**Kick-off: hollow joint actuator for a light robot arm**

The arm team needs a rotary joint actuator: motor, reducer, output bearing, position sensing and drive electronics in one body, with a way through the middle for the arm's cables. Today these are separate units, and the elbow is too bulky to close up. We expect 1,500 a year. It is a premium product, and accuracy comes before price.

**Output**
- 27.5 N m continuous at 35 rpm, 53 N m peak, 51 rpm top speed on 48 V. Motor power 300 W.
- Carries 9 kg at 0.3 m with the arm in any attitude.
- Backlash below one arc minute.

**Room and mass**
- The link shells leave 78 mm across and 80 mm along the axis, the joint's own connectors included.
- 600 g.
- At least 13 mm clear for the cables, which must not touch anything turning at motor speed.

**What it meets**
- First link: 70 H7 bore and twelve M3 screws on a 64 mm circle, put in from the link's side. The link is aluminium and sheds heat at 1.5 K/W.
- Next link: 57 H7 bore and sixteen M3 screws on a 51 mm circle.
- Harness: 24 to 48 V through XT30 plugs, CAN through three-pole plugs of 1.25 mm pitch. Each joint passes both on to the next. A 3.6 V standby line is available at every joint.
- The supply is a battery that takes back braking energy. The robot's stop circuit cuts it.

**Use**
- Indoors, dry, up to 30 °C. No washing down.
- Grease must reach neither the cables nor the outside.
- The joint must know its angle at switch-on, even if somebody moved the arm while it was off.
- The arm parks on a rest, so no holding brake is needed.

Processes and suppliers are open.

## Design

**What the arm asks of the shaft**

9 kg at 0.3 m is 9 × 9.81 × 0.3 = 26.5 N m. With the axis level this is output torque, just inside the continuous 27.5 N m. With the axis upright it becomes a tilting moment on the output bearing. The 53 N m peak is for acceleration.

A motor that fits 78 mm can't give 27.5 N m directly, so the reducer comes first. Planetary gears lose to the cable way. For about 80:1 in two stages, each stage is 9:1, so the ring gear is eight times its sun. A 60 mm ring leaves a 7.5 mm sun, and no 13 mm hole goes through that. Three stages would have a larger sun, but they add length and the play of three sets of meshes. A strain wave gear has one stage, very little play and an open middle. I take a hat-shaped flexspline with its brim fixed and the circular spline as output. With 160 and 162 teeth the ratio is 162/2 = 81.

The motor confirms that ratio. I choose a bought frameless motor, 58 mm across with a 10 mm stack, 300 W and 0.096 N m/A. At 35 rpm the output takes 101 W. Allowing 35 W for gear and seals, the shaft gives 136 W at 2,835 rpm, which is 0.46 N m or 4.8 A against a rated 5 A. A ratio near 50 would need about 7.7 A and some 2.6 times the copper heat. A ratio of 100 would turn the motor at 5,100 rpm, where 0.096 × 534 rad/s = 51 V is more than the supply has. At 81 the top speed needs 42 V of 48, which is tight. For the peak, 10 A gives 0.96 × 81 = 78 N m before losses, so the gear must reach 68 % efficiency.

**A bearing between gear and pilot**

The output bearing must surround the flexspline and still fit a 70 mm pilot. A slim catalogue crossed roller bearing of 50 mm bore is 66 mm outside, so it would block the link's screws on 64 mm. So I make the rings: 46 rollers of 3.5 mm on a 52.5 mm circle, set crosswise between a grooved inner ring and two like outer races, 5 mm wide each. Under 26.5 N m of tilt, half the rollers work in each direction. The worst takes 4 × 26,500 / (23 × 52.5) = 88 N axially from the tilt and 88 / 23 = 4 N from the payload's weight, together 130 N at 45 degrees. On the inner track's 2.2 mm that is about 1.1 GPa before preload, where hardened tracks stand about 4 GPa at rest.

The rollers are 0.005 mm oversize. If aluminium set that preload, 65 K of warming would shift it by 11 × 10⁻⁶ × 68 × 65 = 0.05 mm, ten times as much. So the races are clamped steel on steel, between the bearing housing's flange and the gear's brim. The housing is a 7075 ring whose 1 mm skirt only centres the races and forms the first link's pilot.

The link's twelve M3 screws pass through ring, races and brim into the motor housing. At 400 MPa each pulls 2 kN, so friction holds 12 × 2.0 × 0.15 × 32 = 115 N m against 53. The ten factory screws, M2 with sunk heads, alone hold about 40 N m, so the joint may see peak torque only when bolted to its link. At the output, sixteen M3 on 51 mm hold 122 N m. Dowels only clock the parts. The pilots centre them, with 0.005 mm clearance at the gear.

In the flexspline's 0.3 mm wall, peak torque gives 2 × 53,000 / (π × 42.3² × 0.3) = 63 MPa of shear. The bending from the oval comes on top, and the gear maker must confirm the set for 53 N m.

**Three tubes on one axis**

The cables run in a 15 mm bore. Its tube is one piece with the output cap, so it turns at output speed and keeps them off the motor shaft. A small bearing under the cam steadies it. That bearing's outer ring floats in an O-ring, so run-out of the output doesn't bend the shaft. The gap between tube and shaft is 0.45 mm at the rear, and how far a pull on the cables closes it is to be tested.

The shaft is 42CrMo4, ground on all seats in one holding. The cam is pressed on with 0.025 mm interference. A 25 × 32 bearing locates the shaft in the housing's web, and a 20 × 27 bearing floats in the rear plate under a 40 N wave washer. I estimate the gear's thrust at 33 N at rated torque, so at peak it is about 64 N and overcomes the washer. The shaft can then shift by the front bearing's play, but no further, because that bearing is held on both sides.

Two lip seals, the O-rings at brim, spline and tube bearing, and sealant on the races' faces keep the grease in the gear.

**Electronics behind the motor**

The encoder reads a two-track magnet ring on the shaft's rear end, with a soft steel shield between ring and rotor. A counter on the standby line follows the motor's turns while power is off. A second encoder at the output would see the gear's wind-up too, but it needs its own ring and board. I leave it out.

The driver board sits 3 mm behind the encoder board on spacers, joined by a stacking connector. Six MOSFETs press through a soft pad against the cover. The bulk capacitor is 12 mm long, so it lies in a slot of the board, 0.35 mm below the cover's floor. Two XT30 plugs and two CAN sockets pass supply and bus on. The motor's leads rise in a bay of the housing, outside both boards, to one latching plug. Each phase uses two 5 A poles for its 10 A peak. The battery takes braking energy back, so the board has no brake resistor, and as the arm parks on a rest I leave out a holding brake. But the stop circuit can cut the supply with 9 kg raised. The controller then shorts the winding, so the arm sinks slowly, but only while the board's capacitors last. A relay that closes without power must keep the winding shorted, and may need a longer cover. Its contacts for the braking current, its coil's supply and its place are still to be worked out. It isn't in the model below yet, and holds up the release.

**Making and assembling 1,500**

The aluminium pieces are turned and milled from bar or tube. Die-cast blanks would need tools and would still have every seat turned. What matters is that seats which must agree are cut in one setting, and the shapes allow for that. Races and inner ring are 100Cr6, hardened and ground. The shield is laser cut. Gear, motor, ball bearings, seals and connectors are bought.

The stator is bonded in first, then the flexspline goes on its pilot, then the complete output bearing. The circular spline is fitted while the flexspline is still round. The shaft with its cam enters from the front, turning slowly. Front bearing, rotor, rear bearing and rear plate follow from behind, then the cap with its tube, the shield, the encoder and the boards. For service, four screws free the cover, the motor plug draws out, and four more screws free the boards. Rotor hub and front bearing are bonded, so a worn gear means a factory exchange.

**Check against the brief**

- Peak torque: motor and bolted joints suffice on paper. Gear rating and efficiency are to be tested.
- Continuous torque: missed on paper, and to be tested. I estimate 25 W in the winding and 35 W in gear and seals. Body (3.7 K/W, estimated) and link together have 1.07 K/W, so the joint runs 64 K warm. The steel brim and races in the heat path add about 10 K for the winding. In a room at 30 °C the winding would reach 30 + 64 + 10 = 104 °C. Joint and link would stand at 30 + 64 = 94 °C, which burns a hand. A hand bears bare metal of about 55 °C for some seconds, so the controller slows the arm to keep the thermistor at 55 °C, and leaves the current that holds the load. At rest, 27.5 N m take 27.5 / (81 × 0.096) = 3.5 A and 25 × (3.5 / 4.8)² = 13 W, so the joint stays at 30 + 13 × 1.07 = 44 °C and the winding about 5 K above. Full torque can thus be held, but moved only in spells. To move it steadily at 35 rpm, with the winding 10 K above the joint, 15 K / 60 W = 0.25 K/W is allowed, so the link must shed heat between five and six times as well: has the arm room for it?
- 51 rpm on 48 V: to be tested. On 24 V expect about half.
- 300 W: missed as continuous power. At the rated 5 A and top speed the shaft gives 0.48 × 433 rad/s = 208 W. 300 W takes 7.2 A there, for short spells only, and is to be tested. The 27.5 N m at 35 rpm take only 136 W, so does the arm need 300 W for longer?
- 9 kg at 0.3 m: to be tested. The bearing takes the tilt and the peak torque covers 26.5 N m, but moving it for long runs into the same heat limit, and only 1 N m is left for the link's own weight: do the 9 kg include it?
- Backlash: to be tested on the matched gear set.
- Room: met as drawn, 70.1 mm across the label and 71.5 mm over the plugs. The relay may add 8.5 mm at most, to be checked once it is chosen.
- Mass: missed. Made pieces come to about 0.40 kg and bought ones to 0.28, together 0.68 kg. The three steel bearing rings take 0.15 of that. I see no cheap way to save 80 g, and the relay comes on top: can the arm carry it?
- Cable way: met, 15 mm. The tube ends 0.5 mm before the cover's floor, too near for a cable to catch; a gap of 2.5 mm would need a sleeve.
- Links and harness: met, with pilots of 70 h7 and 57 h7, twelve M3 on 64 mm and sixteen on 51 mm, two XT30 plugs, two three-pole CAN sockets of 1.25 mm pitch and a socket for the standby line. Two M2.5 factory screws among the ten would hold 5 N m more, but their heads would stand out and need pockets in the first link.
- Stop circuit: missed. Without the relay, a raised load falls once the board's capacitors are empty.
- Angle at switch-on: met while the standby line lives. If it fails, the joint must be referenced again.
- Grease: sealed by design, to be tested. The rear windows are open, which suits dry rooms only.
- Cost: not costed.

design.py (build123d, millimetres) builds the pieces and their assembly, and ends with product, the parts list, where each made piece names the folder of its shop programs. Its other words: bodies: what moves as one, the first standing still; joins: how the copies of a body hold; joints: a tree, each at 0 in the pose drawn; flexible: thin and springy; couples: gears, screws, belts and cables; cables: drawn only; order: each copy with the way it comes from, and how far; show: about six seconds of the product at work; stands: false if it is held, hung or bolted down; mounted: what a wall, door or bench holds; part_of: the larger machine; yearly: how many are made in a year; spec: the ratings, loads, sizes and flows of such a product; drives: what moves each axis; tools: tool points with their payload; unit: two parts of one bought reducer or screw. Part 1 of 2:

FILE: design.py
"""Hollow-shaft strain wave joint actuator: 70 mm, gear size 17, ratio 81, 24 to 48 V, CAN, no brake.

The coaxial pieces share one origin: the middle of the output face, with z running back to the cover.
Names that end in _Z are stations along that axis. Angles are seen from the rear, anticlockwise.
Turned outlines are lists of (diameter, z) or (diameter, z, chamfer), from the front to the rear.
"""
from math import cos, radians, sin, sqrt

from build123d import *


# ---------------------------------------------------------------- the outside
BODY_D = 70
OUTPUT_D = 57
NECK_D = 56
BRIM_D = 69.8
THROUGH_D = 15  # the cable way
SPLINE_Z = 3.5
NECK_Z = 8.5
RING_Z = 14
BRIM_Z = 27.5
HOUSING_Z = 30.5
COVER_Z = 53
REAR_Z = 67.5
RIM = 0.5  # chamfer of the outer rims
LEAD = 0.3  # lead-in of seats and pilots, and the chamfer at a seam
BREAK = 0.2  # chamfer of small edges
ROOT = 0.6  # fills the inside corners of hardened pieces
LABEL_Z, LABEL_WIDE, LABEL_THICK, LABEL_ANGLE, LABEL_ARC = 33.5, 15.5, 0.1, 234, 49

# ---------------------------------------------------------------- fits and threads
SLIP = 0.02  # clearance of sliding seats, taken off the shaft or added to the bore
PILOT = 0.005  # clearance of the pilots that centre gear and motor (H6/h5); each is cut in one holding with its track or bearing seat
BOND = 0.04  # clearance of glued seats; a glued bearing has a sliding seat's
GRIP = 0.01  # interference of ground bearing seats (k5) and reamed dowel holes
SEAT = 0.01  # clearance of the rear bearing's outer ring (H6)
CAM_GRIP = 0.025  # interference of the cam on the shaft, both ground to IT6; it carries the motor's torque and the gear's thrust, and opens the cam by 0.008
RACE_GRIP = 0.02  # interference of the races in the black ring's thin skirt: it centres them, and has no part in the preload
SOFT_GRIP = 0.2  # interference of the rubber seals in their seats
LIP_GRIP = 0.5  # interference of their lips
PITCH = {2: 0.4, 2.5: 0.45, 3: 0.5}
TAP_DRILL = {2: 1.6, 2.5: 2.05, 3: 2.5}
CLEAR = {2: 2.2, 2.5: 2.7, 3: 3.4}
RUN_OUT = 1.2  # drilled depth under a blind thread
DOWEL_D, DOWEL_HOLE_D, DOWEL_DEEP = 2.5, 2.6, 4  # the dowels only clock; the pilots centre, and the screws' clamp carries the torque

# ---------------------------------------------------------------- strain wave gear, size 17
FLEX_TEETH, SPLINE_TEETH, MODULE = 160, 162, 0.27
RATIO = SPLINE_TEETH / (SPLINE_TEETH - FLEX_TEETH)
CAM_D, CAM_Z, CAM_WIDE = 30, 6, 6.5  # the ground oval comes with the set, its flexible bearing fitted
CAM_BORE, CAM_COLLAR_D, CAM_COLLAR = 26, 32, 1
FLEX_BORE, FLEX_WALL = 42, 0.3
DIAPHRAGM_Z = 27.9
BRIM_BORE = 56
SPLINE_PILOT_D, SPLINE_PILOT_LONG = 45.5, 3
WAVE_BEARING, WAVE_BALL, WAVE_BALLS = (CAM_D, FLEX_BORE - BOND, CAM_WIDE), 4, 23
SPLINE_CORD, SPLINE_GLAND_D, SPLINE_GLAND_DEEP = 0.6, 47.1, 0.45
CORD, GLAND_WIDE, GLAND_DEEP = 0.8, 1.1, 0.6  # the other O-rings
SPIGOT_LONG, GEAR_HOLE_D = 1.6, 3.2

# ---------------------------------------------------------------- crossed roller bearing
# Two like steel races are clamped face to face by all the flange's screws, between the black ring and the brim. Steel alone sets
# the preload, so it is the same warm and cold. The bearing is filled with 1 g of the gear's grease, and the races' faces take a sealant.
ROLLER_D, ROLLER_LONG, ROLLERS, ROLLER_PCD = 3.5, 3.4, 46, 52.5
ROLLER_PRELOAD = 0.005  # the rollers are this much thicker than the ground tracks are apart; they are picked in grades of 0.002
RACE_D, RACE_BORE, RACE_WIDE = 68, 53.3, 5
RECESS_D, RECESS_DEEP = 58, 1.8  # in a race's back: the front one seats the seal, the rear one the brim's spigot
ROLLER_Z = BRIM_Z - RACE_WIDE
RACE_Z = ROLLER_Z - RACE_WIDE
VEE = (ROLLER_D - ROLLER_PRELOAD) / sqrt(2)  # from the roller's centre to the root of each V
INNER_LAND_D, INNER_BORE = 51.5, 44.6
NECK_END_Z, SEAL_LAND_END_Z, INNER_SEAT_Z, INNER_END_Z = 16, 19.4, 19, 25.6
OUTPUT_SEAL, OUTPUT_SEAL_END_Z = (52, RECESS_D, 3), RACE_Z + RECESS_DEEP

# ---------------------------------------------------------------- fixed flange: 12 x M3 on 64 for the first link
FIXED_PCD, FIXED_HOLES, FIXED_THREAD = 64, 12, 6.5
MOUNT_ANGLES = [(k + 0.5) * 360 / FIXED_HOLES for k in range(FIXED_HOLES)]
BETWEEN_ANGLES = list(range(0, 360, 360 // FIXED_HOLES))
FIXED_DOWEL_ANGLES = [60, 240]
SUNK_ANGLES = [a for a in BETWEEN_ANGLES if a not in FIXED_DOWEL_ANGLES]
RACE_NOTCHES = [(CLEAR[3], MOUNT_ANGLES), (CLEAR[2.5], BETWEEN_ANGLES)]
SUNK_D, SUNK_DEEP = 4, 2.2
REDUCER_SCREW_LONG, FIXED_DOWEL_LONG = 20, 20

# ---------------------------------------------------------------- output flange: 16 x M3 on 51 for the next link
OUTPUT_PCD, OUTPUT_PLACES, OUTPUT_THREAD = 51, 20, 5
NOTCHES, NOTCH_ANGLE, NOTCH_WIDE, NOTCH_DEEP, NOTCH_ROUND = 4, 79, 6.4, 1.7, 1
OUTPUT_ANGLES = [NOTCH_ANGLE + k * 360 / OUTPUT_PLACES for k in range(OUTPUT_PLACES)]
NOTCH_ANGLES = OUTPUT_ANGLES[::OUTPUT_PLACES // NOTCHES]
OUTPUT_DOWEL_ANGLES = [NOTCH_ANGLE + 45, NOTCH_ANGLE + 225]
CAP_SCREW_LONG, OUTPUT_DOWEL_LONG = 10, 12
CAP_RECESS_D, CAP_RECESS_DEEP, CAP_PILOT_Z, MOUTH_ROUND = 43, 3.8, 5.6, 1.5
TUBE_D, TUBE_END_Z, TUBE_SHOULDER_D = 16.6, 65.5, 18.6  # the tube ends 0.5 before the cover's floor, so that no cable catches there

# ---------------------------------------------------------------- motor shaft and its bearings (bore, outside, width)
TUBE_BEARING, TUBE_BEARING_Z = (17, 23, 4), 6.5  # 6703
TUBE_FLOAT, TUBE_RING_BORE = 0.1, 22.8  # its outer ring floats in an O-ring, which seals the seat and lets the output run out without bending the shaft
FRONT_BEARING, FRONT_BEARING_Z = (25, 32, 4), 25  # 6705; it locates the shaft, and is bonded in where the gear's mesh has centred the cam
REAR_BEARING, REAR_BEARING_Z = (20, 27, 4), 46  # 6704
SHAFT_SEAL, SHAFT_SEAL_Z = (28, 35, 4), 20
WAIST_D, WAIST_END_Z, TRACK_Z, TRACK_END_Z, FRONT_SHOULDER_D = 25, 17, 19.6, 23.4, 26.8  # the seal's track ends in a lead-in of 20 degrees
FRONT_BEARING_END_Z, REAR_BEARING_END_Z = FRONT_BEARING_Z + FRONT_BEARING[2], REAR_BEARING_Z + REAR_BEARING[2]
COLLAR_D, COLLAR_Z, COLLAR_END_Z = 28, CAM_Z + CAM_WIDE + CAM_COLLAR, 14.5
HUB_BORE, HUB_END_Z = 24, 43.5
SHAFT_SHOULDER_D, SHAFT_SHOULDER_Z, SHAFT_END_Z = 22, 45.7, 54.1
SHAFT_BORES = (22.6, 21.4, 17.5)
SHAFT_STEPS_Z = (27.5, 42.5)
CLIP_GROOVE_D, CLIP_GROOVE_WIDE, CLIP_D, CLIP_THICK = 23, 1.3, 26, 1.2  # snap ring SW 24
SNAP_GROOVE_D, SNAP_GROOVE_WIDE, SNAP_BORE, SNAP_THICK = 33, 1.3, 30, 1.2  # snap ring SB 32
SNAP_Z, CLIP_Z = FRONT_BEARING_END_Z, HUB_END_Z
HUB_NOSE_D, HUB_FLANGE_D, HUB_FLANGE = 28, 33, 1
WASHER_BORE, WASHER_D, WASHER_THICK, WASHER_WAVES = 23.4, 26.6, 0.4, 3
WASHER_FREE, WASHER_GAP, WASHER_HIGH = 1.7, 0.9, 1.1  # 50 N/mm give 40 N in its gap, against 33 N of gear thrust at rated torque

# ---------------------------------------------------------------- frameless motor, 18 slots and 16 poles
STATOR_D, STATOR_BORE, STATOR_Z, STACK = 58, 38.6, 35.5, 10
SLOTS, TOOTH_WIDE, TOOTH_TIP, SLOT_MOUTH, BACK_IRON = 18, 2.8, 0.8, 1.6, 1.6
COIL_IN, COIL_OUT, COIL_THICK, LINER = 20.4, 26.9, 1.8, 0.1
LINK_RING_D, LINK_RING_THICK = 55, 0.8
WINDING_END_Z = STATOR_Z + STACK + COIL_THICK + LINK_RING_THICK
AIR_GAP, POLES, MAGNET_THICK, MAGNET_ARC, ROTOR_BORE = 0.4, 16, 1.8, 19, 30
YOKE_D = STATOR_BORE - 2 * (AIR_GAP + MAGNET_THICK)
STATOR_PIN_D, STATOR_PIN_LONG, STATOR_PIN_Z, STATOR_PIN_ANGLE, STATOR_GROOVE_D = 2, 6, 39, 60, 2.1  # half in the housing, half behind a tooth

# ---------------------------------------------------------------- inside of the housing, rear plate and shield
BOSS_D, WEB_Z, WEB_END_Z, WEB_D, WEB_LIP_D = 38, 28.7, 31.2, 53, 30
POCKET_D, POCKET_Z = 56, 32
REAR_PCD, COVER_ANGLE, REAR_THREAD = 62, 9.5, 6.5
COVER_ANGLES = [COVER_ANGLE + 90 * k for k in range(4)]
PLATE_STAGGER = 18
PLATE_ANGLES = [a + PLATE_STAGGER for a in COVER_ANGLES]
PILLAR_ANGLE, PILLAR_WIDE = COVER_ANGLE + PLATE_STAGGER / 2, 16  # each of the four takes a cover screw and a plate screw
BAY_D, BAY_Z, BAY_ROUND = 67, 43, 3.5  # the bays between them; the motor's leads rise in one
PLATE_DOWEL_ANGLE, PLATE_DOWEL_LONG, PLATE_SCREW_LONG = PILLAR_ANGLE, 6, 6
PLATE_HUB_D, PLATE_Z, PLATE_FLOOR_Z, PLATE_FLANGE_Z, PLATE_LIP_D = 30.4, 49.2, 51.7, 54.5, 24
PLATE_RIM_D, PLATE_RIM_BORE = 57, 47
SHIELD_D, SHIELD_THICK, SHIELD_PCD, SHIELD_SCREW_LONG = 46.6, 0.5, 41, 3
SHIELD_ANGLES = [90, 210, 330]

# ---------------------------------------------------------------- encoder and boards
CODE_RING_D, CODE_RING_BORE, CODE_RING_Z, CODE_RING_THICK, CODE_FLANGE = 35, 22, 53.1, 1, 0.6  # 0.5 from the encoder chip
ENCODER_Z, ENCODER_THICK, BOARD_BORE = 55.6, 1, 19
SPACER_D, SPACER_LONG = 4, 3
DRIVER_D, DRIVER_THICK, DRIVER_NOTCH_WIDE, DRIVER_NOTCH_D, BOARD_ROUND = 64, 1.6, 8, 56.4, 0.7
DRIVER_Z = ENCODER_Z + ENCODER_THICK + SPACER_LONG
DRIVER_TOP_Z = DRIVER_Z + DRIVER_THICK
BOARD_TURN = -20  # the boards' x axis runs through the middle of the power stage; the places below are in their frame
BOARD_PCD, BOARD_SCREW_LONG = 52, 10
BOARD_ANGLES = [45, 135, 225, 315]
FET_SIDE, FET_HIGH, FET_X, FET_PITCH, FETS = 3.3, 1, 15.5, 4.1, 6
MOTOR_AT, MOTOR_POLES, MOTOR_PITCH = (23.4, -2), ["U", "U", "V", "V", "NTC", "GND", "W", "W"], 2
PICO_BACK, PICO_MOUTH, PICO_WIDE, PICO_HIGH, PICO_WALL = 3.4, 4.2, 20, 2, 0.25  # Molex Pico-Lock 2.0, 8 poles; back and mouth from its origin
PICO_PLUG_LONG, PICO_PLUG_WIDE, PICO_PROUD, PICO_PLAY, PICO_BARB = 6, 16.2, 0.2, 0.05, 0.4
PHASE_LEAD_D, SENSOR_LEAD_D, LEAD_BEND = 1.2, 0.9, 3.6  # the leads rise one bend behind the plug, outside the plate and both boards
PLUG_END_X = MOTOR_AT[0] + PICO_MOUTH + PICO_PROUD
LEAD_WAY_WIDE, DRIVER_WAY_X, PLATE_WAY_X, PLATE_WAY_ROUND = 18, 28.2, 29.6, 2.2
BULK_D, BULK_LONG, BULK_AT, BULK_LIFT, BULK_PLAY, BULK_SLOT = 8, 12, (6.8, -17.5), 0.45, 0.4, 10  # the bulk capacitor lies in a slot of the driver, staked with silicone
BULK_WIRE, BULK_PITCH, BULK_REACH, BULK_BEND, BULK_TAIL, BULK_HOLE = 0.6, 3.5, 2.5, 0.5, 3, 0.9
STACKER_AT = (-16, 11)
PAD_WIDE, PAD_LONG, PAD_THICK, PAD_SQUEEZE, PAD_ROUND = 6, 25, 2, 0.4, 1

# ---------------------------------------------------------------- cover and ports
COVER_WALL, OPENING_D = 1.5, 16.4
COVER_BORE, COVER_FLOOR_Z = BODY_D - 2 * COVER_WALL, REAR_Z - COVER_WALL
COVER_RIM_Z = COVER_Z + 0.1  # the rim stands clear at the seam, and the ribs bear on the rear plate
RIB_WIDE, RIB_D, RIB_Z, RIB_ROUND = 6, 57.6, PLATE_FLANGE_Z, 3.5
NEST_Z, NEST_PLAY = DRIVER_TOP_Z + FET_HIGH + PAD_THICK - PAD_SQUEEZE, 0.15  # the thermal pad's seat
PEDESTAL_Z, PEDESTAL_MARGIN = NEST_Z - 0.6, 1
COVER_SCREW_HEAD, COVER_SCREW_LONG, COVER_SCREW_SUNK = 4.7, 20, 0.15  # the countersink takes DIN 7991 heads of 4.7 to 5
WINDOW_ROUND = 1.2
LAMP_D, LAMP_AT = 2, (-5.5, 16.5)
POWER_RADIUS, POWER_ANGLE, POWER_PITCH, POWER_WINDOW = 18.4, 228, 7.8, (11.4, 14)
SERVICE_RADIUS, SERVICE_ANGLE, SERVICE_WINDOW = 22.3, 97.5, (5, 7)
BUS_AT, BUS_PITCH = (-18.1, 0.4), 6.7
BATTERY_AT, BATTERY_TURN = (-20.6, 8.3), -6
BUS_WINDOW = [(-24.6, -4), (-11.4, -4), (-11.4, 4.8), (-17.4, 4.8), (-16.5, 11.1), (-23.4, 12.1), (-24.6, 4.8)]
XT30_LONG, XT30_WIDE, XT30_HIGH, XT30_WALL, XT30_DEEP, XT30_KEY = 10.2, 5.2, 10.3, 0.6, 6, 1.5  # AMASS XT30UPB-M
XT30_PITCH, XT30_PIN, XT30_PIN_HIGH, XT30_TAIL, XT30_TAIL_LONG, XT30_HOLE = 5, 2, 9.8, 1.6, 2.8, 1.8
GH_SOCKET = (4.25, 7, 4.2)  # JST GH, 3 poles at 1.25: across, along, high
SH_SOCKET = (2.9, 2, 4.25)  # JST SH at 1.0: across, along without the poles, high
DF12_SOCKET, DF12_PLUG, DF12_TONGUE = (4.6, 3.6, 2.2), (4.7, 3.8, 0.8), (3, 1.8, 1.5)  # Hirose DF12, 10 poles, stacks 3 mm

# ---------------------------------------------------------------- turned outlines
HOUSING_OUTSIDE = [(BOSS_D, SHAFT_SEAL_Z, LEAD), (BOSS_D, WEB_Z), (BRIM_BORE - PILOT, WEB_Z, LEAD), (BRIM_BORE - PILOT, HOUSING_Z),
                   (BODY_D, HOUSING_Z, BREAK), (BODY_D, COVER_Z, BREAK)]
HOUSING_SEAL_SEAT = [(SHAFT_SEAL[1], SHAFT_SEAL_Z, RIM), (SHAFT_SEAL[1], SHAFT_SEAL_Z + SHAFT_SEAL[2]), (WEB_LIP_D, SHAFT_SEAL_Z + SHAFT_SEAL[2])]
HOUSING_INSIDE = [(WEB_LIP_D, FRONT_BEARING_Z), (FRONT_BEARING[1] + SLIP, FRONT_BEARING_Z), (FRONT_BEARING[1] + SLIP, WEB_END_Z, LEAD), (WEB_D, WEB_END_Z),
                  (WEB_D, POCKET_Z), (POCKET_D, POCKET_Z), (POCKET_D, STATOR_Z), (STATOR_D, STATOR_Z), (STATOR_D, COVER_Z, LEAD)]

RING_D = BODY_D - 0.03  # the races swell the skirt by 0.02
RING_END_Z = BRIM_Z - 0.1  # the skirt stands clear of the brim, which bears on the rear race
RING_OUTSIDE = [(RING_D, RING_Z, RIM), (RING_D, RING_END_Z, RIM)]
RING_INSIDE = [(RECESS_D, RING_Z, RIM), (RECESS_D, RACE_Z, BREAK), (RACE_D, RACE_Z), (RACE_D, RING_END_Z, BREAK)]

RACE_LIP = VEE - (RACE_BORE - ROLLER_PCD) / 2  # how far the track runs along the axis
RECESS_Z = RACE_WIDE - RECESS_DEEP
RACE_OUTSIDE = [(RACE_D + RACE_GRIP, 0, LEAD), (RACE_D + RACE_GRIP, RACE_WIDE, LEAD)]  # from the parting face to the back
RACE_INSIDE = [(ROLLER_PCD + 2 * VEE, 0), (RACE_BORE, RACE_LIP), (RACE_BORE, RECESS_Z, BREAK), (RECESS_D, RECESS_Z, LEAD), (RECESS_D, RACE_WIDE, BREAK)]

INNER_LIP = VEE - (ROLLER_PCD - INNER_LAND_D) / 2
VEE_RELIEF_WIDE, VEE_RELIEF_D = 0.8, 47.4  # run-out for the grinding wheel at the root of the V
INNER_TRACKS = [[(INNER_LAND_D, ROLLER_Z - INNER_LIP), (ROLLER_PCD - 2 * VEE + VEE_RELIEF_WIDE, ROLLER_Z - VEE_RELIEF_WIDE / 2)],
                [(ROLLER_PCD - 2 * VEE + VEE_RELIEF_WIDE, ROLLER_Z + VEE_RELIEF_WIDE / 2), (INNER_LAND_D, ROLLER_Z + INNER_LIP)]]
INNER_OUTSIDE = [(NECK_D, NECK_Z, LEAD), (NECK_D, NECK_END_Z, BREAK), (OUTPUT_SEAL[0], NECK_END_Z, ROOT), (OUTPUT_SEAL[0], SEAL_LAND_END_Z),
                 (INNER_LAND_D, SEAL_LAND_END_Z + 0.7), *INNER_TRACKS[0], (VEE_RELIEF_D, ROLLER_Z - VEE_RELIEF_WIDE / 2),
                 (VEE_RELIEF_D, ROLLER_Z + VEE_RELIEF_WIDE / 2), *INNER_TRACKS[1], (INNER_LAND_D, INNER_END_Z, LEAD)]
INNER_INSIDE = [(SPLINE_GLAND_D, NECK_Z), (SPLINE_GLAND_D, NECK_Z + SPLINE_GLAND_DEEP), (SPLINE_PILOT_D, NECK_Z + SPLINE_GLAND_DEEP, BREAK),
                (SPLINE_PILOT_D, INNER_SEAT_Z), (INNER_BORE, INNER_SEAT_Z + RIM), (INNER_BORE, INNER_END_Z, LEAD)]

TUBE_SEAT_END_Z = TUBE_BEARING_Z + TUBE_BEARING[2] + 0.5
CAP_OUTSIDE = [(OUTPUT_D, 0, RIM), (OUTPUT_D, SPLINE_Z, LEAD), (SPLINE_PILOT_D - SLIP, SPLINE_Z), (SPLINE_PILOT_D - SLIP, CAP_PILOT_Z, BREAK),
               (TUBE_SHOULDER_D, CAP_PILOT_Z), (TUBE_SHOULDER_D, TUBE_BEARING_Z), (TUBE_BEARING[0] - SLIP, TUBE_BEARING_Z),
               (TUBE_BEARING[0] - SLIP, TUBE_SEAT_END_Z), (TUBE_D, TUBE_SEAT_END_Z + 0.5), (TUBE_D, TUBE_END_Z, BREAK)]
CAP_INSIDE = [(CAP_RECESS_D, 0, LEAD), (CAP_RECESS_D, CAP_RECESS_DEEP), (THROUGH_D, CAP_RECESS_DEEP), (THROUGH_D, TUBE_END_Z, BREAK)]

CAM_END_Z, CAM_MAJOR, CAM_MINOR = CAM_Z + CAM_WIDE, CAM_D / 2 + MODULE, CAM_D / 2 - MODULE
JOURNAL_END_Z = FRONT_BEARING_END_Z - BREAK
TUBE_RING_Z, TUBE_GLAND_D = TUBE_BEARING_Z + TUBE_BEARING[2] / 2, TUBE_BEARING[1] + 2 * GLAND_DEEP
SHAFT_OUTSIDE = [(CAM_BORE + CAM_GRIP, CAM_Z, LEAD), (CAM_BORE + CAM_GRIP, COLLAR_Z), (COLLAR_D, COLLAR_Z), (COLLAR_D, COLLAR_END_Z),
                 (WAIST_D, COLLAR_END_Z, ROOT), (WAIST_D, WAIST_END_Z),
                 (SHAFT_SEAL[0], TRACK_Z), (SHAFT_SEAL[0], TRACK_END_Z), (FRONT_SHOULDER_D, FRONT_BEARING_Z),
                 (FRONT_BEARING[0] + GRIP, FRONT_BEARING_Z), (FRONT_BEARING[0] + GRIP, JOURNAL_END_Z, BREAK), (HUB_BORE - SLIP, JOURNAL_END_Z),
                 (HUB_BORE - SLIP, SHAFT_SHOULDER_Z, LEAD), (SHAFT_SHOULDER_D, SHAFT_SHOULDER_Z), (SHAFT_SHOULDER_D, REAR_BEARING_Z),
                 (REAR_BEARING[0] + GRIP, REAR_BEARING_Z), (REAR_BEARING[0] + GRIP, SHAFT_END_Z, LEAD)]
SHAFT_INSIDE = [(TUBE_BEARING[1] + TUBE_FLOAT, CAM_Z, LEAD), (TUBE_BEARING[1] + TUBE_FLOAT, TUBE_SEAT_END_Z), (SHAFT_BORES[0], TUBE_SEAT_END_Z), (SHAFT_BORES[0], SHAFT_STEPS_Z[0]),
                (SHAFT_BORES[1], SHAFT_STEPS_Z[0] + 0.6), (SHAFT_BORES[1], SHAFT_STEPS_Z[1]), (SHAFT_BORES[2], SHAFT_STEPS_Z[1] + 2), (SHAFT_BORES[2], SHAFT_END_Z)]

HUB_OUTSIDE = [(HUB_NOSE_D, FRONT_BEARING_END_Z, LEAD), (HUB_NOSE_D, STATOR_Z - HUB_FLANGE), (HUB_FLANGE_D, STATOR_Z - HUB_FLANGE), (HUB_FLANGE_D, STATOR_Z),
               (ROTOR_BORE - BOND, STATOR_Z), (ROTOR_BORE - BOND, HUB_END_Z, RIM)]
HUB_INSIDE = [(HUB_BORE, FRONT_BEARING_END_Z, LEAD), (HUB_BORE, HUB_END_Z, BREAK)]

PLATE_OUTSIDE = [(PLATE_HUB_D, REAR_BEARING_Z, LEAD), (PLATE_HUB_D, PLATE_Z), (STATOR_D - SLIP, PLATE_Z, RIM), (STATOR_D - SLIP, COVER_Z),
                 (COVER_BORE - 0.1, COVER_Z, BREAK), (COVER_BORE - 0.1, PLATE_FLANGE_Z, LEAD), (PLATE_RIM_D, PLATE_FLANGE_Z), (PLATE_RIM_D, ENCODER_Z, BREAK)]
PLATE_SEAT = [(REAR_BEARING[1] + SEAT, REAR_BEARING_Z, LEAD), (REAR_BEARING[1] + SEAT, REAR_BEARING_END_Z + WASHER_GAP), (PLATE_LIP_D, REAR_BEARING_END_Z + WASHER_GAP)]
PLATE_RECESS = [(PLATE_LIP_D, PLATE_FLOOR_Z), (PLATE_RIM_BORE, PLATE_FLOOR_Z), (PLATE_RIM_BORE, ENCODER_Z, LEAD)]

CODE_HUB_BORE = REAR_BEARING[0] + GRIP + BOND
CODE_HUB_OUTSIDE = [(CODE_RING_BORE, REAR_BEARING_END_Z), (CODE_RING_BORE, CODE_RING_Z - CODE_FLANGE), (CODE_RING_D, CODE_RING_Z - CODE_FLANGE), (CODE_RING_D, CODE_RING_Z),
                    (CODE_RING_BORE - BOND, CODE_RING_Z), (CODE_RING_BORE - BOND, SHAFT_END_Z, BREAK)]
CODE_HUB_INSIDE = [(CODE_HUB_BORE, REAR_BEARING_END_Z, LEAD), (CODE_HUB_BORE, SHAFT_END_Z)]

COVER_OUTSIDE = [(BODY_D, COVER_RIM_Z, BREAK), (BODY_D, REAR_Z, RIM)]
COVER_INSIDE = [(COVER_BORE, COVER_RIM_Z, LEAD), (COVER_BORE, RIB_Z), (RIB_D, RIB_Z), (RIB_D, PEDESTAL_Z), (OPENING_D, PEDESTAL_Z), (OPENING_D, REAR_Z, LEAD)]


# ---------------------------------------------------------------- helpers
def polar(pcd, angle):
    return pcd / 2 * cos(radians(angle)), pcd / 2 * sin(radians(angle))


def circle_of(pcd, angles, z=0, down=False):
    """Places on a bolt circle; down turns them to face the output."""
    return [Location((*polar(pcd, a), z), (180 * down, 0, 0)) for a in angles]


def chamfered(outline):
    """A closed outline as (radius, z) corners, with its chamfers cut."""
    corners = [Vector(p[0] / 2, p[1]) for p in outline]
    points = []
    for k, corner in enumerate(corners):
        if len(outline[k]) > 2:
            points += [corner + (other - corner).normalized() * outline[k][2] for other in (corners[k - 1], corners[(k + 1) % len(corners)])]
        else:
            points.append(corner)
    return [(p.X, p.Y) for p in points]


def half_section(outside, inside):
    """The sketch that a turned piece is revolved from."""
    with BuildSketch(Plane.XZ) as sketch:
        with BuildLine():
            Polyline(chamfered(outside + inside[::-1]), close=True)
        make_face()
    return sketch.sketch


def band(bore, d, z0, z1, chamfer=0):
    """The half section of a plain ring."""
    edge = (chamfer,) if chamfer else ()
    return half_section([(d, z0, *edge), (d, z1, *edge)], [(bore, z0, *edge), (bore, z1, *edge)])


def blind_thread(size, deep):
    """A tapped hole that runs down from its mouth, with the drilled run-out."""
    with BuildPart() as hole:
        for d, long in ((size, deep), (TAP_DRILL[size], deep + RUN_OUT)):
            Cylinder(d / 2, long, align=(Align.CENTER, Align.CENTER, Align.MAX))
    return hole.part


# The ports, seen from the rear; each has its x axis across the row of poles, the XT30 along it toward its square end.
POWER_PORT = Rot(Z=POWER_ANGLE) * Pos(POWER_RADIUS, 0)
POWER_PLUGS = [POWER_PORT * Pos(0, side * POWER_PITCH / 2) for side in (-1, 1)]
POWER_PINS = [plug * Pos(side * XT30_PITCH / 2, 0) for plug in POWER_PLUGS for side in (-1, 1)]
BUS_PORTS = [Pos(BUS_AT[0] + side * BUS_PITCH / 2, BUS_AT[1]) for side in (-1, 1)]
BATTERY_PORT = Pos(*BATTERY_AT) * Rot(Z=BATTERY_TURN)
SERVICE_PORT = Rot(Z=SERVICE_ANGLE) * Pos(SERVICE_RADIUS, 0)
BOARD = Rot(Z=BOARD_TURN)
FET_PLACES = [(FET_X, FET_PITCH * ((FETS - 1) / 2 - k)) for k in range(FETS)]  # high and low side of U, V, W
POLE_YS = [MOTOR_AT[1] + MOTOR_PITCH * ((len(MOTOR_POLES) - 1) / 2 - k) for k in range(len(MOTOR_POLES))]
BULK_HOLES = [(BULK_AT[0] + side * BULK_PITCH / 2, BULK_AT[1] + BULK_REACH) for side in (-1, 1)]
POST_ANGLES = [a + BOARD_TURN for a in BOARD_ANGLES]


def cover_windows():
    with BuildSketch() as windows:
        Polygon(*BUS_WINDOW, align=None)
        fillet(windows.vertices(), WINDOW_ROUND)
        with Locations(POWER_PORT):
            RectangleRounded(*POWER_WINDOW, WINDOW_ROUND)
        with Locations(SERVICE_PORT):
            RectangleRounded(*SERVICE_WINDOW, WINDOW_ROUND)
    return windows.sketch


def ribbed_room(d, rib_d, wide, angle, radius):
    """A round room with four ribs on its wall."""
    with BuildSketch() as room:
        Circle(d / 2)
        with PolarLocations(rib_d / 2, len(COVER_ANGLES), angle):
            Rectangle(BODY_D / 2, wide, align=(Align.MIN, Align.CENTER), mode=Mode.SUBTRACT)
        fillet(room.vertices().filter_by(lambda v: Vector(v).length > d / 2 - 0.1 and abs(v.Y) > 0.1), radius)
    return room.sketch


def cover_room():
    """The room in the cover, between the four ribs that the screws run in."""
    return ribbed_room(COVER_BORE, RIB_D, RIB_WIDE, COVER_ANGLE, RIB_ROUND)


def housing_room():
    """The room behind the stator, between the four pillars that carry the rear plate."""
    return ribbed_room(BAY_D, LINK_RING_D, PILLAR_WIDE, PILLAR_ANGLE, BAY_ROUND)


def plate_lead_way():
    """Open to the rim, so that the leads and their plug need no threading."""
    with BuildSketch() as way:
        with Locations(BOARD * Pos(PLATE_WAY_X, MOTOR_AT[1])):
            RectangleRounded(LEAD_WAY_WIDE / 2, LEAD_WAY_WIDE, PLATE_WAY_ROUND, align=(Align.MIN, Align.CENTER))
    return way.sketch


def round_the_pad(margin):
    with BuildSketch() as outline:
        with Locations(BOARD * Pos(FET_X, 0)):
            RectangleRounded(PAD_WIDE + 2 * margin, PAD_LONG + 2 * margin, PAD_ROUND + margin)
    return outline.sketch


def cover_floor():
    """The deepest part of the room; it leaves the pad's pedestal standing."""
    with BuildSketch() as floor:
        add(cover_room())
        add(round_the_pad(PEDESTAL_MARGIN), mode=Mode.SUBTRACT)
    return floor.sketch


def cap_face():
    """The cap's raised face, with a notch for each of its screws."""
    with BuildSketch() as face:
        Circle(OUTPUT_D / 2)
        with PolarLocations(OUTPUT_PCD / 2 + NOTCH_WIDE / 2, NOTCHES, NOTCH_ANGLE):
            SlotCenterToCenter(NOTCH_WIDE, NOTCH_WIDE, mode=Mode.SUBTRACT)
        fillet(face.vertices().filter_by(lambda v: Vector(v).length > OUTPUT_D / 2 - 0.1 and abs(v.Y) > 0.1), NOTCH_ROUND)
    return face.sketch


def driver_outline():
    with BuildSketch() as outline:
        Circle(DRIVER_D / 2)
        with PolarLocations(DRIVER_NOTCH_D / 2, len(COVER_ANGLES), COVER_ANGLE - BOARD_TURN):
            Rectangle(BODY_D / 2, DRIVER_NOTCH_WIDE, align=(Align.MIN, Align.CENTER), mode=Mode.SUBTRACT)
        with Locations((DRIVER_WAY_X, MOTOR_AT[1])):
            Rectangle(BODY_D / 2, LEAD_WAY_WIDE, align=(Align.MIN, Align.CENTER), mode=Mode.SUBTRACT)
        with Locations((BULK_AT[0] - BULK_D / 2 - BULK_PLAY, BULK_AT[1] + BULK_PLAY)):
            Rectangle(BULK_SLOT, BODY_D / 2, align=(Align.MIN, Align.MAX), mode=Mode.SUBTRACT)
        fillet(outline.vertices().filter_by(lambda v: abs(v.Y) > 0.1), BOARD_ROUND)
        Circle(BOARD_BORE / 2, mode=Mode.SUBTRACT)
    return outline.sketch


def encoder_outline():
    with BuildSketch() as outline:
        Circle(PLATE_RIM_D / 2)
        Circle(BOARD_BORE / 2, mode=Mode.SUBTRACT)
    return outline.sketch


# ---------------------------------------------------------------- made pieces
def make_motor_housing():
    with BuildPart() as housing:
        revolve(half_section(HOUSING_OUTSIDE, HOUSING_SEAL_SEAT + HOUSING_INSIDE), Axis.Z)
        revolve(band(WEB_LIP_D, SNAP_GROOVE_D, SNAP_Z, SNAP_Z + SNAP_GROOVE_WIDE), Axis.Z, mode=Mode.SUBTRACT)
        with BuildSketch(Plane.XY.offset(BAY_Z)):
            add(housing_room())
        extrude(amount=COVER_Z - BAY_Z, mode=Mode.SUBTRACT)
        with Locations(circle_of(STATOR_D, [STATOR_PIN_ANGLE], BAY_Z)):
            Hole(STATOR_GROOVE_D / 2, BAY_Z - STATOR_PIN_Z)
        for size, angles in ((3, MOUNT_ANGLES), (2, SUNK_ANGLES)):
            with Locations(circle_of(FIXED_PCD, angles, HOUSING_Z, down=True)):
                add(blind_thread(size, FIXED_THREAD), mode=Mode.SUBTRACT)
        with Locations(circle_of(REAR_PCD, COVER_ANGLES + PLATE_ANGLES, COVER_Z)):
            add(blind_thread(2.5, REAR_THREAD), mode=Mode.SUBTRACT)
        with Locations(circle_of(FIXED_PCD, FIXED_DOWEL_ANGLES, HOUSING_Z, down=True) + circle_of(REAR_PCD, [PLATE_DOWEL_ANGLE], COVER_Z)):
            Cylinder((DOWEL_D - GRIP) / 2, DOWEL_DEEP + RUN_OUT, align=(Align.CENTER, Align.CENTER, Align.MAX), mode=Mode.SUBTRACT)
    return housing.part


def make_bearing_housing():
    """The black ring: its flange clamps the output bearing's races, and its skirt is the first link's pilot, 70 h7."""
    with BuildPart() as ring:
        revolve(half_section(RING_OUTSIDE, RING_INSIDE), Axis.Z)
        for d, angles in ((CLEAR[3], MOUNT_ANGLES), (DOWEL_HOLE_D, FIXED_DOWEL_ANGLES)):
            with Locations(circle_of(FIXED_PCD, angles, RING_Z, down=True)):
                Hole(d / 2)
        with Locations(circle_of(FIXED_PCD, SUNK_ANGLES, RING_Z, down=True)):
            CounterBoreHole(CLEAR[2] / 2, SUNK_D / 2, SUNK_DEEP)
    return ring.part


def make_outer_race():
    """Half of the outer ring, notched for the screws and dowels; two lie face to face."""
    with BuildPart() as race:
        revolve(half_section(RACE_OUTSIDE, RACE_INSIDE), Axis.Z)
        with BuildSketch():
            for wide, angles in RACE_NOTCHES:
                with PolarLocations(FIXED_PCD / 2 + wide / 2, len(angles), angles[0]):
                    SlotCenterToCenter(wide, wide)
        extrude(amount=RACE_WIDE, mode=Mode.SUBTRACT)
    return race.part


def make_inner_ring():
    with BuildPart() as ring:
        revolve(half_section(INNER_OUTSIDE, INNER_INSIDE), Axis.Z)
        with Locations(circle_of(OUTPUT_PCD, OUTPUT_ANGLES, NECK_Z, down=True)):
            add(blind_thread(3, OUTPUT_THREAD), mode=Mode.SUBTRACT)
        with Locations(circle_of(OUTPUT_PCD, OUTPUT_DOWEL_ANGLES, NECK_Z, down=True)):
            Cylinder((DOWEL_D - GRIP) / 2, DOWEL_DEEP + RUN_OUT, align=(Align.CENTER, Align.CENTER, Align.MAX), mode=Mode.SUBTRACT)
    return ring.part


def make_output_cap():
    """The next link's pilot, 57 h7, in one piece with the tube that keeps the cables off the motor shaft."""
    with BuildPart() as cap:
        revolve(half_section(CAP_OUTSIDE, CAP_INSIDE), Axis.Z)
        fillet(cap.edges().filter_by(GeomType.CIRCLE).filter_by_position(Axis.Z, CAP_RECESS_DEEP, CAP_RECESS_DEEP).sort_by(SortBy.RADIUS)[0], MOUTH_ROUND)
        with BuildSketch():
            Circle(BODY_D / 2)
            add(cap_face(), mode=Mode.SUBTRACT)
        extrude(amount=NOTCH_DEEP, mode=Mode.SUBTRACT)
        with Locations(circle_of(OUTPUT_PCD, OUTPUT_ANGLES, down=True)):
            Hole(CLEAR[3] / 2)
        with Locations(circle_of(OUTPUT_PCD, OUTPUT_DOWEL_ANGLES, down=True)):
            Hole(DOWEL_HOLE_D / 2)
    return cap.part


def make_motor_shaft():
    """Hollow, with the seat of the wave generator's cam at its front end."""
    with BuildPart() as shaft:
        revolve(half_section(SHAFT_OUTSIDE, SHAFT_INSIDE), Axis.Z)
        revolve(band(TUBE_BEARING[1], TUBE_GLAND_D, TUBE_RING_Z - GLAND_WIDE / 2, TUBE_RING_Z + GLAND_WIDE / 2), Axis.Z, mode=Mode.SUBTRACT)
        revolve(band(CLIP_GROOVE_D, CLIP_D, CLIP_Z, CLIP_Z + CLIP_GROOVE_WIDE), Axis.Z, mode=Mode.SUBTRACT)
    return shaft.part


def make_rotor_hub():
    """Carries the motor's rotor ring. It is bonded on the shaft with its nose against the front bearing."""
    with BuildPart() as hub:
        revolve(half_section(HUB_OUTSIDE, HUB_INSIDE), Axis.Z)
    return hub.part


def make_rear_plate():
    """Closes the motor, seats the rear bearing and carries the boards on its rim."""
    with BuildPart() as plate:
        revolve(half_section(PLATE_OUTSIDE, PLATE_SEAT + PLATE_RECESS), Axis.Z)
        with BuildSketch(Plane.XY.offset(COVER_Z)):
            add(plate_lead_way())
        extrude(amount=PLATE_FLANGE_Z - COVER_Z, mode=Mode.SUBTRACT)
        for d, pcd, angles in ((CLEAR[2.5], REAR_PCD, COVER_ANGLES + PLATE_ANGLES), (DOWEL_HOLE_D, REAR_PCD, [PLATE_DOWEL_ANGLE]),
                               (2, BOARD_PCD, POST_ANGLES), (2, SHIELD_PCD, SHIELD_ANGLES)):
            with Locations(circle_of(pcd, angles, ENCODER_Z)):
                Hole(d / 2)
    return plate.part


def make_encoder_hub():
    with BuildPart() as hub:
        revolve(half_section(CODE_HUB_OUTSIDE, CODE_HUB_INSIDE), Axis.Z)
    return hub.part


def make_shield():
    """Soft steel that keeps the rotor's field off the encoder."""
    with BuildPart() as shield:
        with BuildSketch():
            Circle(SHIELD_D / 2)
            Circle(PLATE_LIP_D / 2, mode=Mode.SUBTRACT)
            with Locations(circle_of(SHIELD_PCD, SHIELD_ANGLES)):
                Circle(CLEAR[2] / 2, mode=Mode.SUBTRACT)
        extrude(amount=SHIELD_THICK)
    return shield.part


def make_rear_cover():
    with BuildPart() as cover:
        revolve(half_section(COVER_OUTSIDE, COVER_INSIDE), Axis.Z)
        with BuildSketch(Plane.XY.offset(RIB_Z)):
            add(cover_room())
        extrude(amount=PEDESTAL_Z - RIB_Z, mode=Mode.SUBTRACT)
        with BuildSketch(Plane.XY.offset(PEDESTAL_Z)):
            add(cover_floor())
        extrude(amount=COVER_FLOOR_Z - PEDESTAL_Z, mode=Mode.SUBTRACT)
        with BuildSketch(Plane.XY.offset(PEDESTAL_Z)):
            add(round_the_pad(NEST_PLAY))
        extrude(amount=NEST_Z - PEDESTAL_Z, mode=Mode.SUBTRACT)
        with BuildSketch(Plane.XY.offset(COVER_FLOOR_Z)):
            add(cover_windows())
            with Locations(LAMP_AT):
                Circle(LAMP_D / 2)
        extrude(amount=COVER_WALL, mode=Mode.SUBTRACT)
        chamfer(cover.edges(Select.LAST).filter_by_position(Axis.Z, REAR_Z, REAR_Z), BREAK)
        with Locations(circle_of(REAR_PCD, COVER_ANGLES, REAR_Z)):
            CounterSinkHole(CLEAR[2.5] / 2, COVER_SCREW_HEAD / 2 + COVER_SCREW_SUNK, counter_sink_angle=90)
    return cover.part


def make_driver_board():
    with BuildPart() as board:
        with BuildSketch():
            add(driver_outline())
            for d, places in ((CLEAR[2], circle_of(BOARD_PCD, BOARD_ANGLES)), (BULK_HOLE, BULK_HOLES), (XT30_HOLE, [BOARD.inverse() * pin for pin in POWER_PINS])):
                with Locations(places):
                    Circle(d / 2, mode=Mode.SUBTRACT)
        extrude(amount=DRIVER_THICK)
    return board.part


def make_encoder_board():
    with BuildPart() as board:
        with BuildSketch():
            add(encoder_outline())
            with Locations(circle_of(BOARD_PCD, BOARD_ANGLES)):
                Circle(CLEAR[2] / 2, mode=Mode.SUBTRACT)
        extrude(amount=ENCODER_THICK)
    return board.part


def make_thermal_pad():
    with BuildPart() as pad:
        with BuildSketch():
            RectangleRounded(PAD_WIDE, PAD_LONG, PAD_ROUND)
        extrude(amount=PAD_THICK)
    return pad.part


def make_flexspline():
    tube, spigot_z = FLEX_BORE + 2 * FLEX_WALL, BRIM_Z - SPIGOT_LONG
    outside = [(FLEX_TEETH * MODULE, CAM_Z), (FLEX_TEETH * MODULE, CAM_END_Z), (tube, CAM_END_Z + 1), (tube, DIAPHRAGM_Z, 0.8), (BRIM_BORE, DIAPHRAGM_Z),
               (BRIM_BORE, spigot_z), (RECESS_D - PILOT, spigot_z, BREAK), (RECESS_D - PILOT, BRIM_Z), (BRIM_D, BRIM_Z, BREAK), (BRIM_D, HOUSING_Z, RIM)]
    inside = [(FLEX_BORE, CAM_Z), (FLEX_BORE, DIAPHRAGM_Z + FLEX_WALL, 1), (BRIM_BORE, DIAPHRAGM_Z + FLEX_WALL), (BRIM_BORE, HOUSING_Z, BREAK)]
    with BuildPart() as hat:
        revolve(half_section(outside, inside), Axis.Z)
        for z in (BRIM_Z, HOUSING_Z - GLAND_DEEP):
            revolve(band(RECESS_D - PILOT, RECESS_D + 2 * GLAND_WIDE, z, z + GLAND_DEEP), Axis.Z, mode=Mode.SUBTRACT)
        for d, angles in ((GEAR_HOLE_D, MOUNT_ANGLES), (CLEAR[2], SUNK_ANGLES), (DOWEL_HOLE_D, FIXED_DOWEL_ANGLES)):
            with Locations(circle_of(FIXED_PCD, angles, HOUSING_Z)):
                Hole(d / 2)
    return hat.part


def make_circular_spline():
    teeth_z, end_z = CAP_PILOT_Z + BREAK, NECK_Z + SPLINE_PILOT_LONG
    outside = [(OUTPUT_D, SPLINE_Z, LEAD), (OUTPUT_D, NECK_Z, RIM), (SPLINE_PILOT_D - PILOT, NECK_Z), (SPLINE_PILOT_D - PILOT, end_z, BREAK)]
    inside = [(SPLINE_GLAND_D, SPLINE_Z), (SPLINE_GLAND_D, SPLINE_Z + SPLINE_GLAND_DEEP), (SPLINE_PILOT_D, SPLINE_Z + SPLINE_GLAND_DEEP, BREAK),
              (SPLINE_PILOT_D, teeth_z), (SPLINE_TEETH * MODULE, teeth_z, BREAK), (SPLINE_TEETH * MODULE, end_z, BREAK)]
    with BuildPart() as spline:
        revolve(half_section(outside, inside), Axis.Z)
        for d, angles in ((GEAR_HOLE_D, OUTPUT_ANGLES), (DOWEL_HOLE_D, OUTPUT_DOWEL_ANGLES)):
            with Locations(circle_of(OUTPUT_PCD, angles, NECK_Z)):
                Hole(d / 2)
    return spline.part


def make_wave_cam():
    with BuildPart() as cam:
        with BuildSketch(Plane.XY.offset(CAM_Z)):
            Ellipse(CAM_MAJOR, CAM_MINOR)
        extrude(amount=CAM_WIDE)
        with BuildSketch(Plane.XY.offset(CAM_END_Z)):
            Circle(CAM_COLLAR_D / 2)
        extrude(amount=CAM_COLLAR)
        with Locations((0, 0, COLLAR_Z)):
            CounterSinkHole(CAM_BORE / 2, CAM_BORE / 2 + LEAD, counter_sink_angle=90)
    return cam.part


def make_bearing_inner(size, ball=1.9, balls=15, oval=0):
    bore, d, wide = size
    pcd = (bore + d) / 2
    with BuildPart() as ring:
        revolve(band(bore - 2 * oval, pcd - 0.6 * ball, 0, wide, 0.15), Axis.Z)
        revolve(band(pcd - 0.2 * ball, pcd + 0.2 * ball, wide / 2 + 0.2 * ball, wide / 2 + 0.65 * ball), Axis.Z)
        with Locations((0, 0, wide / 2)), PolarLocations(pcd / 2, balls, 180 / balls):
            Sphere(ball / 2, rotation=(0, 90, 0))
        if oval:
            with BuildSketch():
                Ellipse(bore / 2 + oval, bore / 2 - oval)
            extrude(amount=wide, mode=Mode.SUBTRACT)
    return ring.part


def make_bearing_outer(size, ball=1.9):
    bore, d, wide = size
    pcd = (bore + d) / 2
    with BuildPart() as ring:
        revolve(band(pcd + 0.7 * ball, d, 0, wide, 0.15), Axis.Z)
        with Locations((0, 0, wide / 2)):
            Torus(pcd / 2, ball / 2 + SLIP, mode=Mode.SUBTRACT)
    return ring.part


def make_roller():
    with BuildPart() as roller:
        Cylinder(ROLLER_D / 2, ROLLER_LONG)
        chamfer(roller.edges().filter_by(GeomType.CIRCLE), BREAK)
    return roller.part


# ---------------------------------------------------------------- the bought frameless motor
def make_stator():
    with BuildPart() as stator:
        with BuildSketch():
            Circle(STATOR_BORE / 2 + TOOTH_TIP)
            with PolarLocations(STATOR_BORE / 2, SLOTS, 180 / SLOTS):
                Rectangle(4 * TOOTH_TIP, SLOT_MOUTH, mode=Mode.SUBTRACT)
            with PolarLocations((STATOR_BORE + STATOR_D - BACK_IRON) / 4, SLOTS):
                Rectangle((STATOR_D - BACK_IRON - STATOR_BORE) / 2, TOOTH_WIDE)
            Circle(STATOR_BORE / 2, mode=Mode.SUBTRACT)
        extrude(amount=STACK)
        revolve(band(STATOR_D - 2 * BACK_IRON, STATOR_D - BOND, 0, STACK), Axis.Z)
        chamfer(stator.edges().filter_by(GeomType.CIRCLE).group_by(SortBy.RADIUS)[-1], LEAD)
        with Locations(circle_of(STATOR_D, [STATOR_PIN_ANGLE], STACK)):
            Hole(STATOR_GROOVE_D / 2)
    return stator.part


def make_winding():
    """A coil on each tooth, and the ring that links them in star and holds the thermistor."""
    with BuildPart() as coil:
        with BuildSketch(Plane.YZ.offset(COIL_IN)):
            with Locations((0, STACK / 2)):
                RectangleRounded(TOOTH_WIDE + 2 * (LINER + COIL_THICK), STACK + 2 * (LINER + COIL_THICK), COIL_THICK)
                Rectangle(TOOTH_WIDE + 2 * LINER, STACK, mode=Mode.SUBTRACT)
        extrude(amount=COIL_OUT - COIL_IN)
    with BuildPart() as winding:
        with PolarLocations(0, SLOTS):
            add(coil.part)
        revolve(band(2 * COIL_IN + 2, LINK_RING_D, STACK + COIL_THICK, WINDING_END_Z - STATOR_Z), Axis.Z)
    return winding.part


def make_rotor():
    with BuildPart() as yoke:
        revolve(band(ROTOR_BORE, YOKE_D, 0, STACK, LEAD), Axis.Z)
    return yoke.part


def make_magnet():
    with BuildPart() as magnet:
        revolve(band(YOKE_D, YOKE_D + 2 * MAGNET_THICK, 0, STACK), Axis.Z, MAGNET_ARC)
    return magnet.part


# ---------------------------------------------------------------- seals, rings and small bought parts
def make_lip_seal(bore, d, wide):
    wall = (d - bore) / 4
    outside = [(d + SOFT_GRIP, 0, wall / 4), (d + SOFT_GRIP, wide, wall / 4)]
    inside = [(d - wall, 0), (d - wall, 0.75 * wide), (bore + 1.6 * wall, 0.75 * wide), (bore + 1.2 * wall, 0.15 * wide), (bore + 0.4 * wall, 0.15 * wide),
              (bore - LIP_GRIP, 0.3 * wide), (bore + 0.6 * wall, wide)]
    with BuildPart() as seal:
        revolve(half_section(outside, inside), Axis.Z)
    return seal.part


def make_o_ring(bore, cord):
    with BuildPart() as ring:
        Torus((bore + cord) / 2, cord / 2)
    return ring.part


def make_plain_ring(bore, d, thick, gap=0):
    """A spacer or disc; with a gap, a retaining ring."""
    with BuildPart() as ring:
        with BuildSketch():
            Circle(d / 2)
            Circle(bore / 2, mode=Mode.SUBTRACT)
            if gap:
                Rectangle(gap, d, align=(Align.CENTER, Align.MIN), mode=Mode.SUBTRACT)
        extrude(amount=thick)
    return ring.part

def make_wave_washer():
    """Stands higher than its gap, and so presses on the rear bearing's outer ring."""
    rise = (WASHER_HIGH - WASHER_THICK) / 2
    with BuildLine() as rims:
        for d in (WASHER_BORE, WASHER_D):
            Spline([(*polar(d, a), rise * (1 + cos(radians(WASHER_WAVES * a)))) for a in range(0, 360, 10)], periodic=True)
    with BuildPart() as washer:
        add(Solid.extrude(Face.make_surface_from_curves(*rims.edges()), (0, 0, WASHER_THICK)))
    return washer.part


def make_dowel(long, d=DOWEL_D):
    with BuildPart() as dowel:
        Cylinder(d / 2, long, align=(Align.CENTER, Align.CENTER, Align.MIN))
        chamfer(dowel.edges().filter_by(GeomType.CIRCLE), BREAK)
    return dowel.part


def make_screw(size, long, head, key, deep):
    """head: its outline from the shank up, as (diameter, z). key: the hexagon's width, or 0 for a cross recess."""
    top = head[-1][1]
    with BuildPart() as screw:
        revolve(half_section([(size, -long, 0.12 * size), *head], [(0, -long), (0, top)]), Axis.Z)
        with BuildSketch(Plane.XY.offset(top)):
            if key:
                RegularPolygon(key / 2, 6, major_radius=False)
            else:
                Rectangle(size, size / 4)
                Rectangle(size / 4, size)
        extrude(amount=-deep, mode=Mode.SUBTRACT)
    return screw.part


def make_cap_screw(size, long):
    d, key = {2: (3.8, 1.5), 2.5: (4.5, 2)}[size]
    return make_screw(size, long, [(size, 0), (d, 0), (d, size, size / 10)], key, 0.55 * size)


def make_label():
    with BuildPart() as label:
        revolve(band(BODY_D + BOND, BODY_D + 2 * LABEL_THICK, 0, LABEL_WIDE), Axis.Z, LABEL_ARC)
    return label.part


def make_code_ring():
    return make_plain_ring(CODE_RING_BORE, CODE_RING_D, CODE_RING_THICK)


# ---------------------------------------------------------------- bought connectors and transistors
def xt30_outline(inset):
    with BuildSketch() as outline:
        Rectangle(XT30_LONG - 2 * inset, XT30_WIDE - 2 * inset)
        chamfer(outline.vertices().group_by(Axis.X)[0], XT30_KEY - 0.6 * inset)
        fillet(outline.vertices().filter_by(lambda v: v.X < 0), 1.2 - inset)
        fillet(outline.vertices().filter_by(lambda v: v.X > 0), 0.8 - inset)
    return outline.sketch


def make_power_plug():
    with BuildPart() as plug:
        extrude(xt30_outline(0), XT30_HIGH)
        with BuildSketch(Plane.XY.offset(XT30_HIGH)):
            add(xt30_outline(XT30_WALL))
        extrude(amount=-XT30_DEEP, mode=Mode.SUBTRACT)
        with GridLocations(XT30_PITCH, 0, 2, 1):
            Hole(XT30_PIN / 2)
    return plug.part


def make_power_pin():
    with BuildPart() as pin:
        Cylinder(XT30_PIN / 2, XT30_PIN_HIGH, align=(Align.CENTER, Align.CENTER, Align.MIN))
        fillet(pin.edges().sort_by(Axis.Z)[-1], XT30_PIN / 3)
        Cylinder(XT30_TAIL / 2, XT30_TAIL_LONG, align=(Align.CENTER, Align.CENTER, Align.MAX))
        with BuildSketch(Plane.XY.offset(XT30_PIN_HIGH)):
            Rectangle(2 * XT30_PIN, 0.25)
            Rectangle(0.25, 2 * XT30_PIN)
        extrude(amount=-XT30_DEEP / 2, mode=Mode.SUBTRACT)
    return pin.part


def make_bus_socket():
    across, along, high = GH_SOCKET
    with BuildPart() as socket:
        Box(across, along, high, align=(Align.CENTER, Align.CENTER, Align.MIN))
        with BuildSketch(Plane.XY.offset(high)):
            with Locations((0.55, 0)):
                Rectangle(2.2, along - 1.6)
            with Locations((-1.1, 0)):  # room for the plug's latch
                Rectangle(1.2, 3.2)
            with Locations((-1.35, 0)), GridLocations(0, along - 1.8, 1, 2):
                Rectangle(0.7, 0.6)
            with Locations((0.2, 0)), GridLocations(0, 1.25, 1, 3):  # the contact blades stay
                Rectangle(0.7, 0.25, mode=Mode.SUBTRACT)
        extrude(amount=1 - high, mode=Mode.SUBTRACT)
    return socket.part


def make_small_socket(poles):
    across, along, high = SH_SOCKET
    with BuildPart() as socket:
        Box(across, along + poles, high, align=(Align.CENTER, Align.CENTER, Align.MIN))
        with BuildSketch(Plane.XY.offset(high)):
            Rectangle(across - 0.9, poles + 0.6)
            with Locations((-0.3, 0)):  # keyways for the plug's ribs
                Rectangle(0.7, poles + 1.3)
        extrude(amount=1 - high, mode=Mode.SUBTRACT)
        with Locations((0.3, 0, 1)), GridLocations(0, 1, 1, poles):
            Box(0.6, 0.2, 2, align=(Align.CENTER, Align.CENTER, Align.MIN))
    return socket.part


def make_stacking_plug():
    with BuildPart() as plug:
        Box(*DF12_PLUG, align=(Align.CENTER, Align.CENTER, Align.MIN))
        with Locations((0, 0, DF12_PLUG[2])):
            Box(*DF12_TONGUE, align=(Align.CENTER, Align.CENTER, Align.MIN))
        chamfer(plug.edges().group_by(Axis.Z)[-1], LEAD)
    return plug.part


def make_stacking_socket():
    with BuildPart() as socket:
        Box(*DF12_SOCKET, align=(Align.CENTER, Align.CENTER, Align.MAX))
        with Locations((0, 0, -DF12_SOCKET[2])):
            Box(*(v + 0.1 for v in DF12_TONGUE), align=(Align.CENTER, Align.CENTER, Align.MIN), mode=Mode.SUBTRACT)
    return socket.part


def motor_plug_outline(play=0):
    """Its nose at x = 0, with a barb on each side and a keyway off its middle."""
    with BuildSketch() as outline:
        Rectangle(PICO_PLUG_LONG, PICO_PLUG_WIDE + 2 * play, align=(Align.MIN, Align.CENTER))
        root, tip, catch = PICO_PLUG_WIDE / 2 + play, PICO_PLUG_WIDE / 2 + PICO_BARB + play, 0.75 * PICO_PLUG_LONG + play
        Polygon((catch - 4 * PICO_BARB, -root), (catch, -tip), (catch, tip), (catch - 4 * PICO_BARB, root), align=None)
        with Locations((0, 2 * MOTOR_PITCH)):
            Rectangle(PICO_PLUG_LONG / 2 - play, 0.6 - 2 * play, align=(Align.MIN, Align.CENTER), mode=Mode.SUBTRACT)
    return outline.sketch


def make_motor_socket():
    with BuildPart() as socket:
        with Locations((-PICO_BACK, 0)):
            Box(PICO_BACK + PICO_MOUTH, PICO_WIDE, PICO_HIGH, align=(Align.MIN, Align.CENTER, Align.MIN))
        with BuildSketch(Plane.XY.offset(PICO_WALL)):
            with Locations((PICO_MOUTH + PICO_PROUD - PICO_PLUG_LONG, 0)):
                add(motor_plug_outline(PICO_PLAY))
        extrude(amount=PICO_HIGH - 2 * PICO_WALL, mode=Mode.SUBTRACT)
        with Locations((PICO_MOUTH, 0)):  # the two latch arms stand free
            Box(PICO_HIGH, PICO_PLUG_WIDE + 2 * PICO_PLAY, PICO_HIGH, align=(Align.MAX, Align.CENTER, Align.MIN), mode=Mode.SUBTRACT)
    return socket.part


def make_motor_plug():
    """Crimped on the motor's leads."""
    with BuildPart() as plug:
        extrude(motor_plug_outline(), PICO_HIGH - 2 * (PICO_WALL + PICO_PLAY))
        chamfer(plug.edges().filter_by(Axis.Z).group_by(Axis.X)[0].sort_by(Axis.Y)[::3], LEAD)
    return plug.part
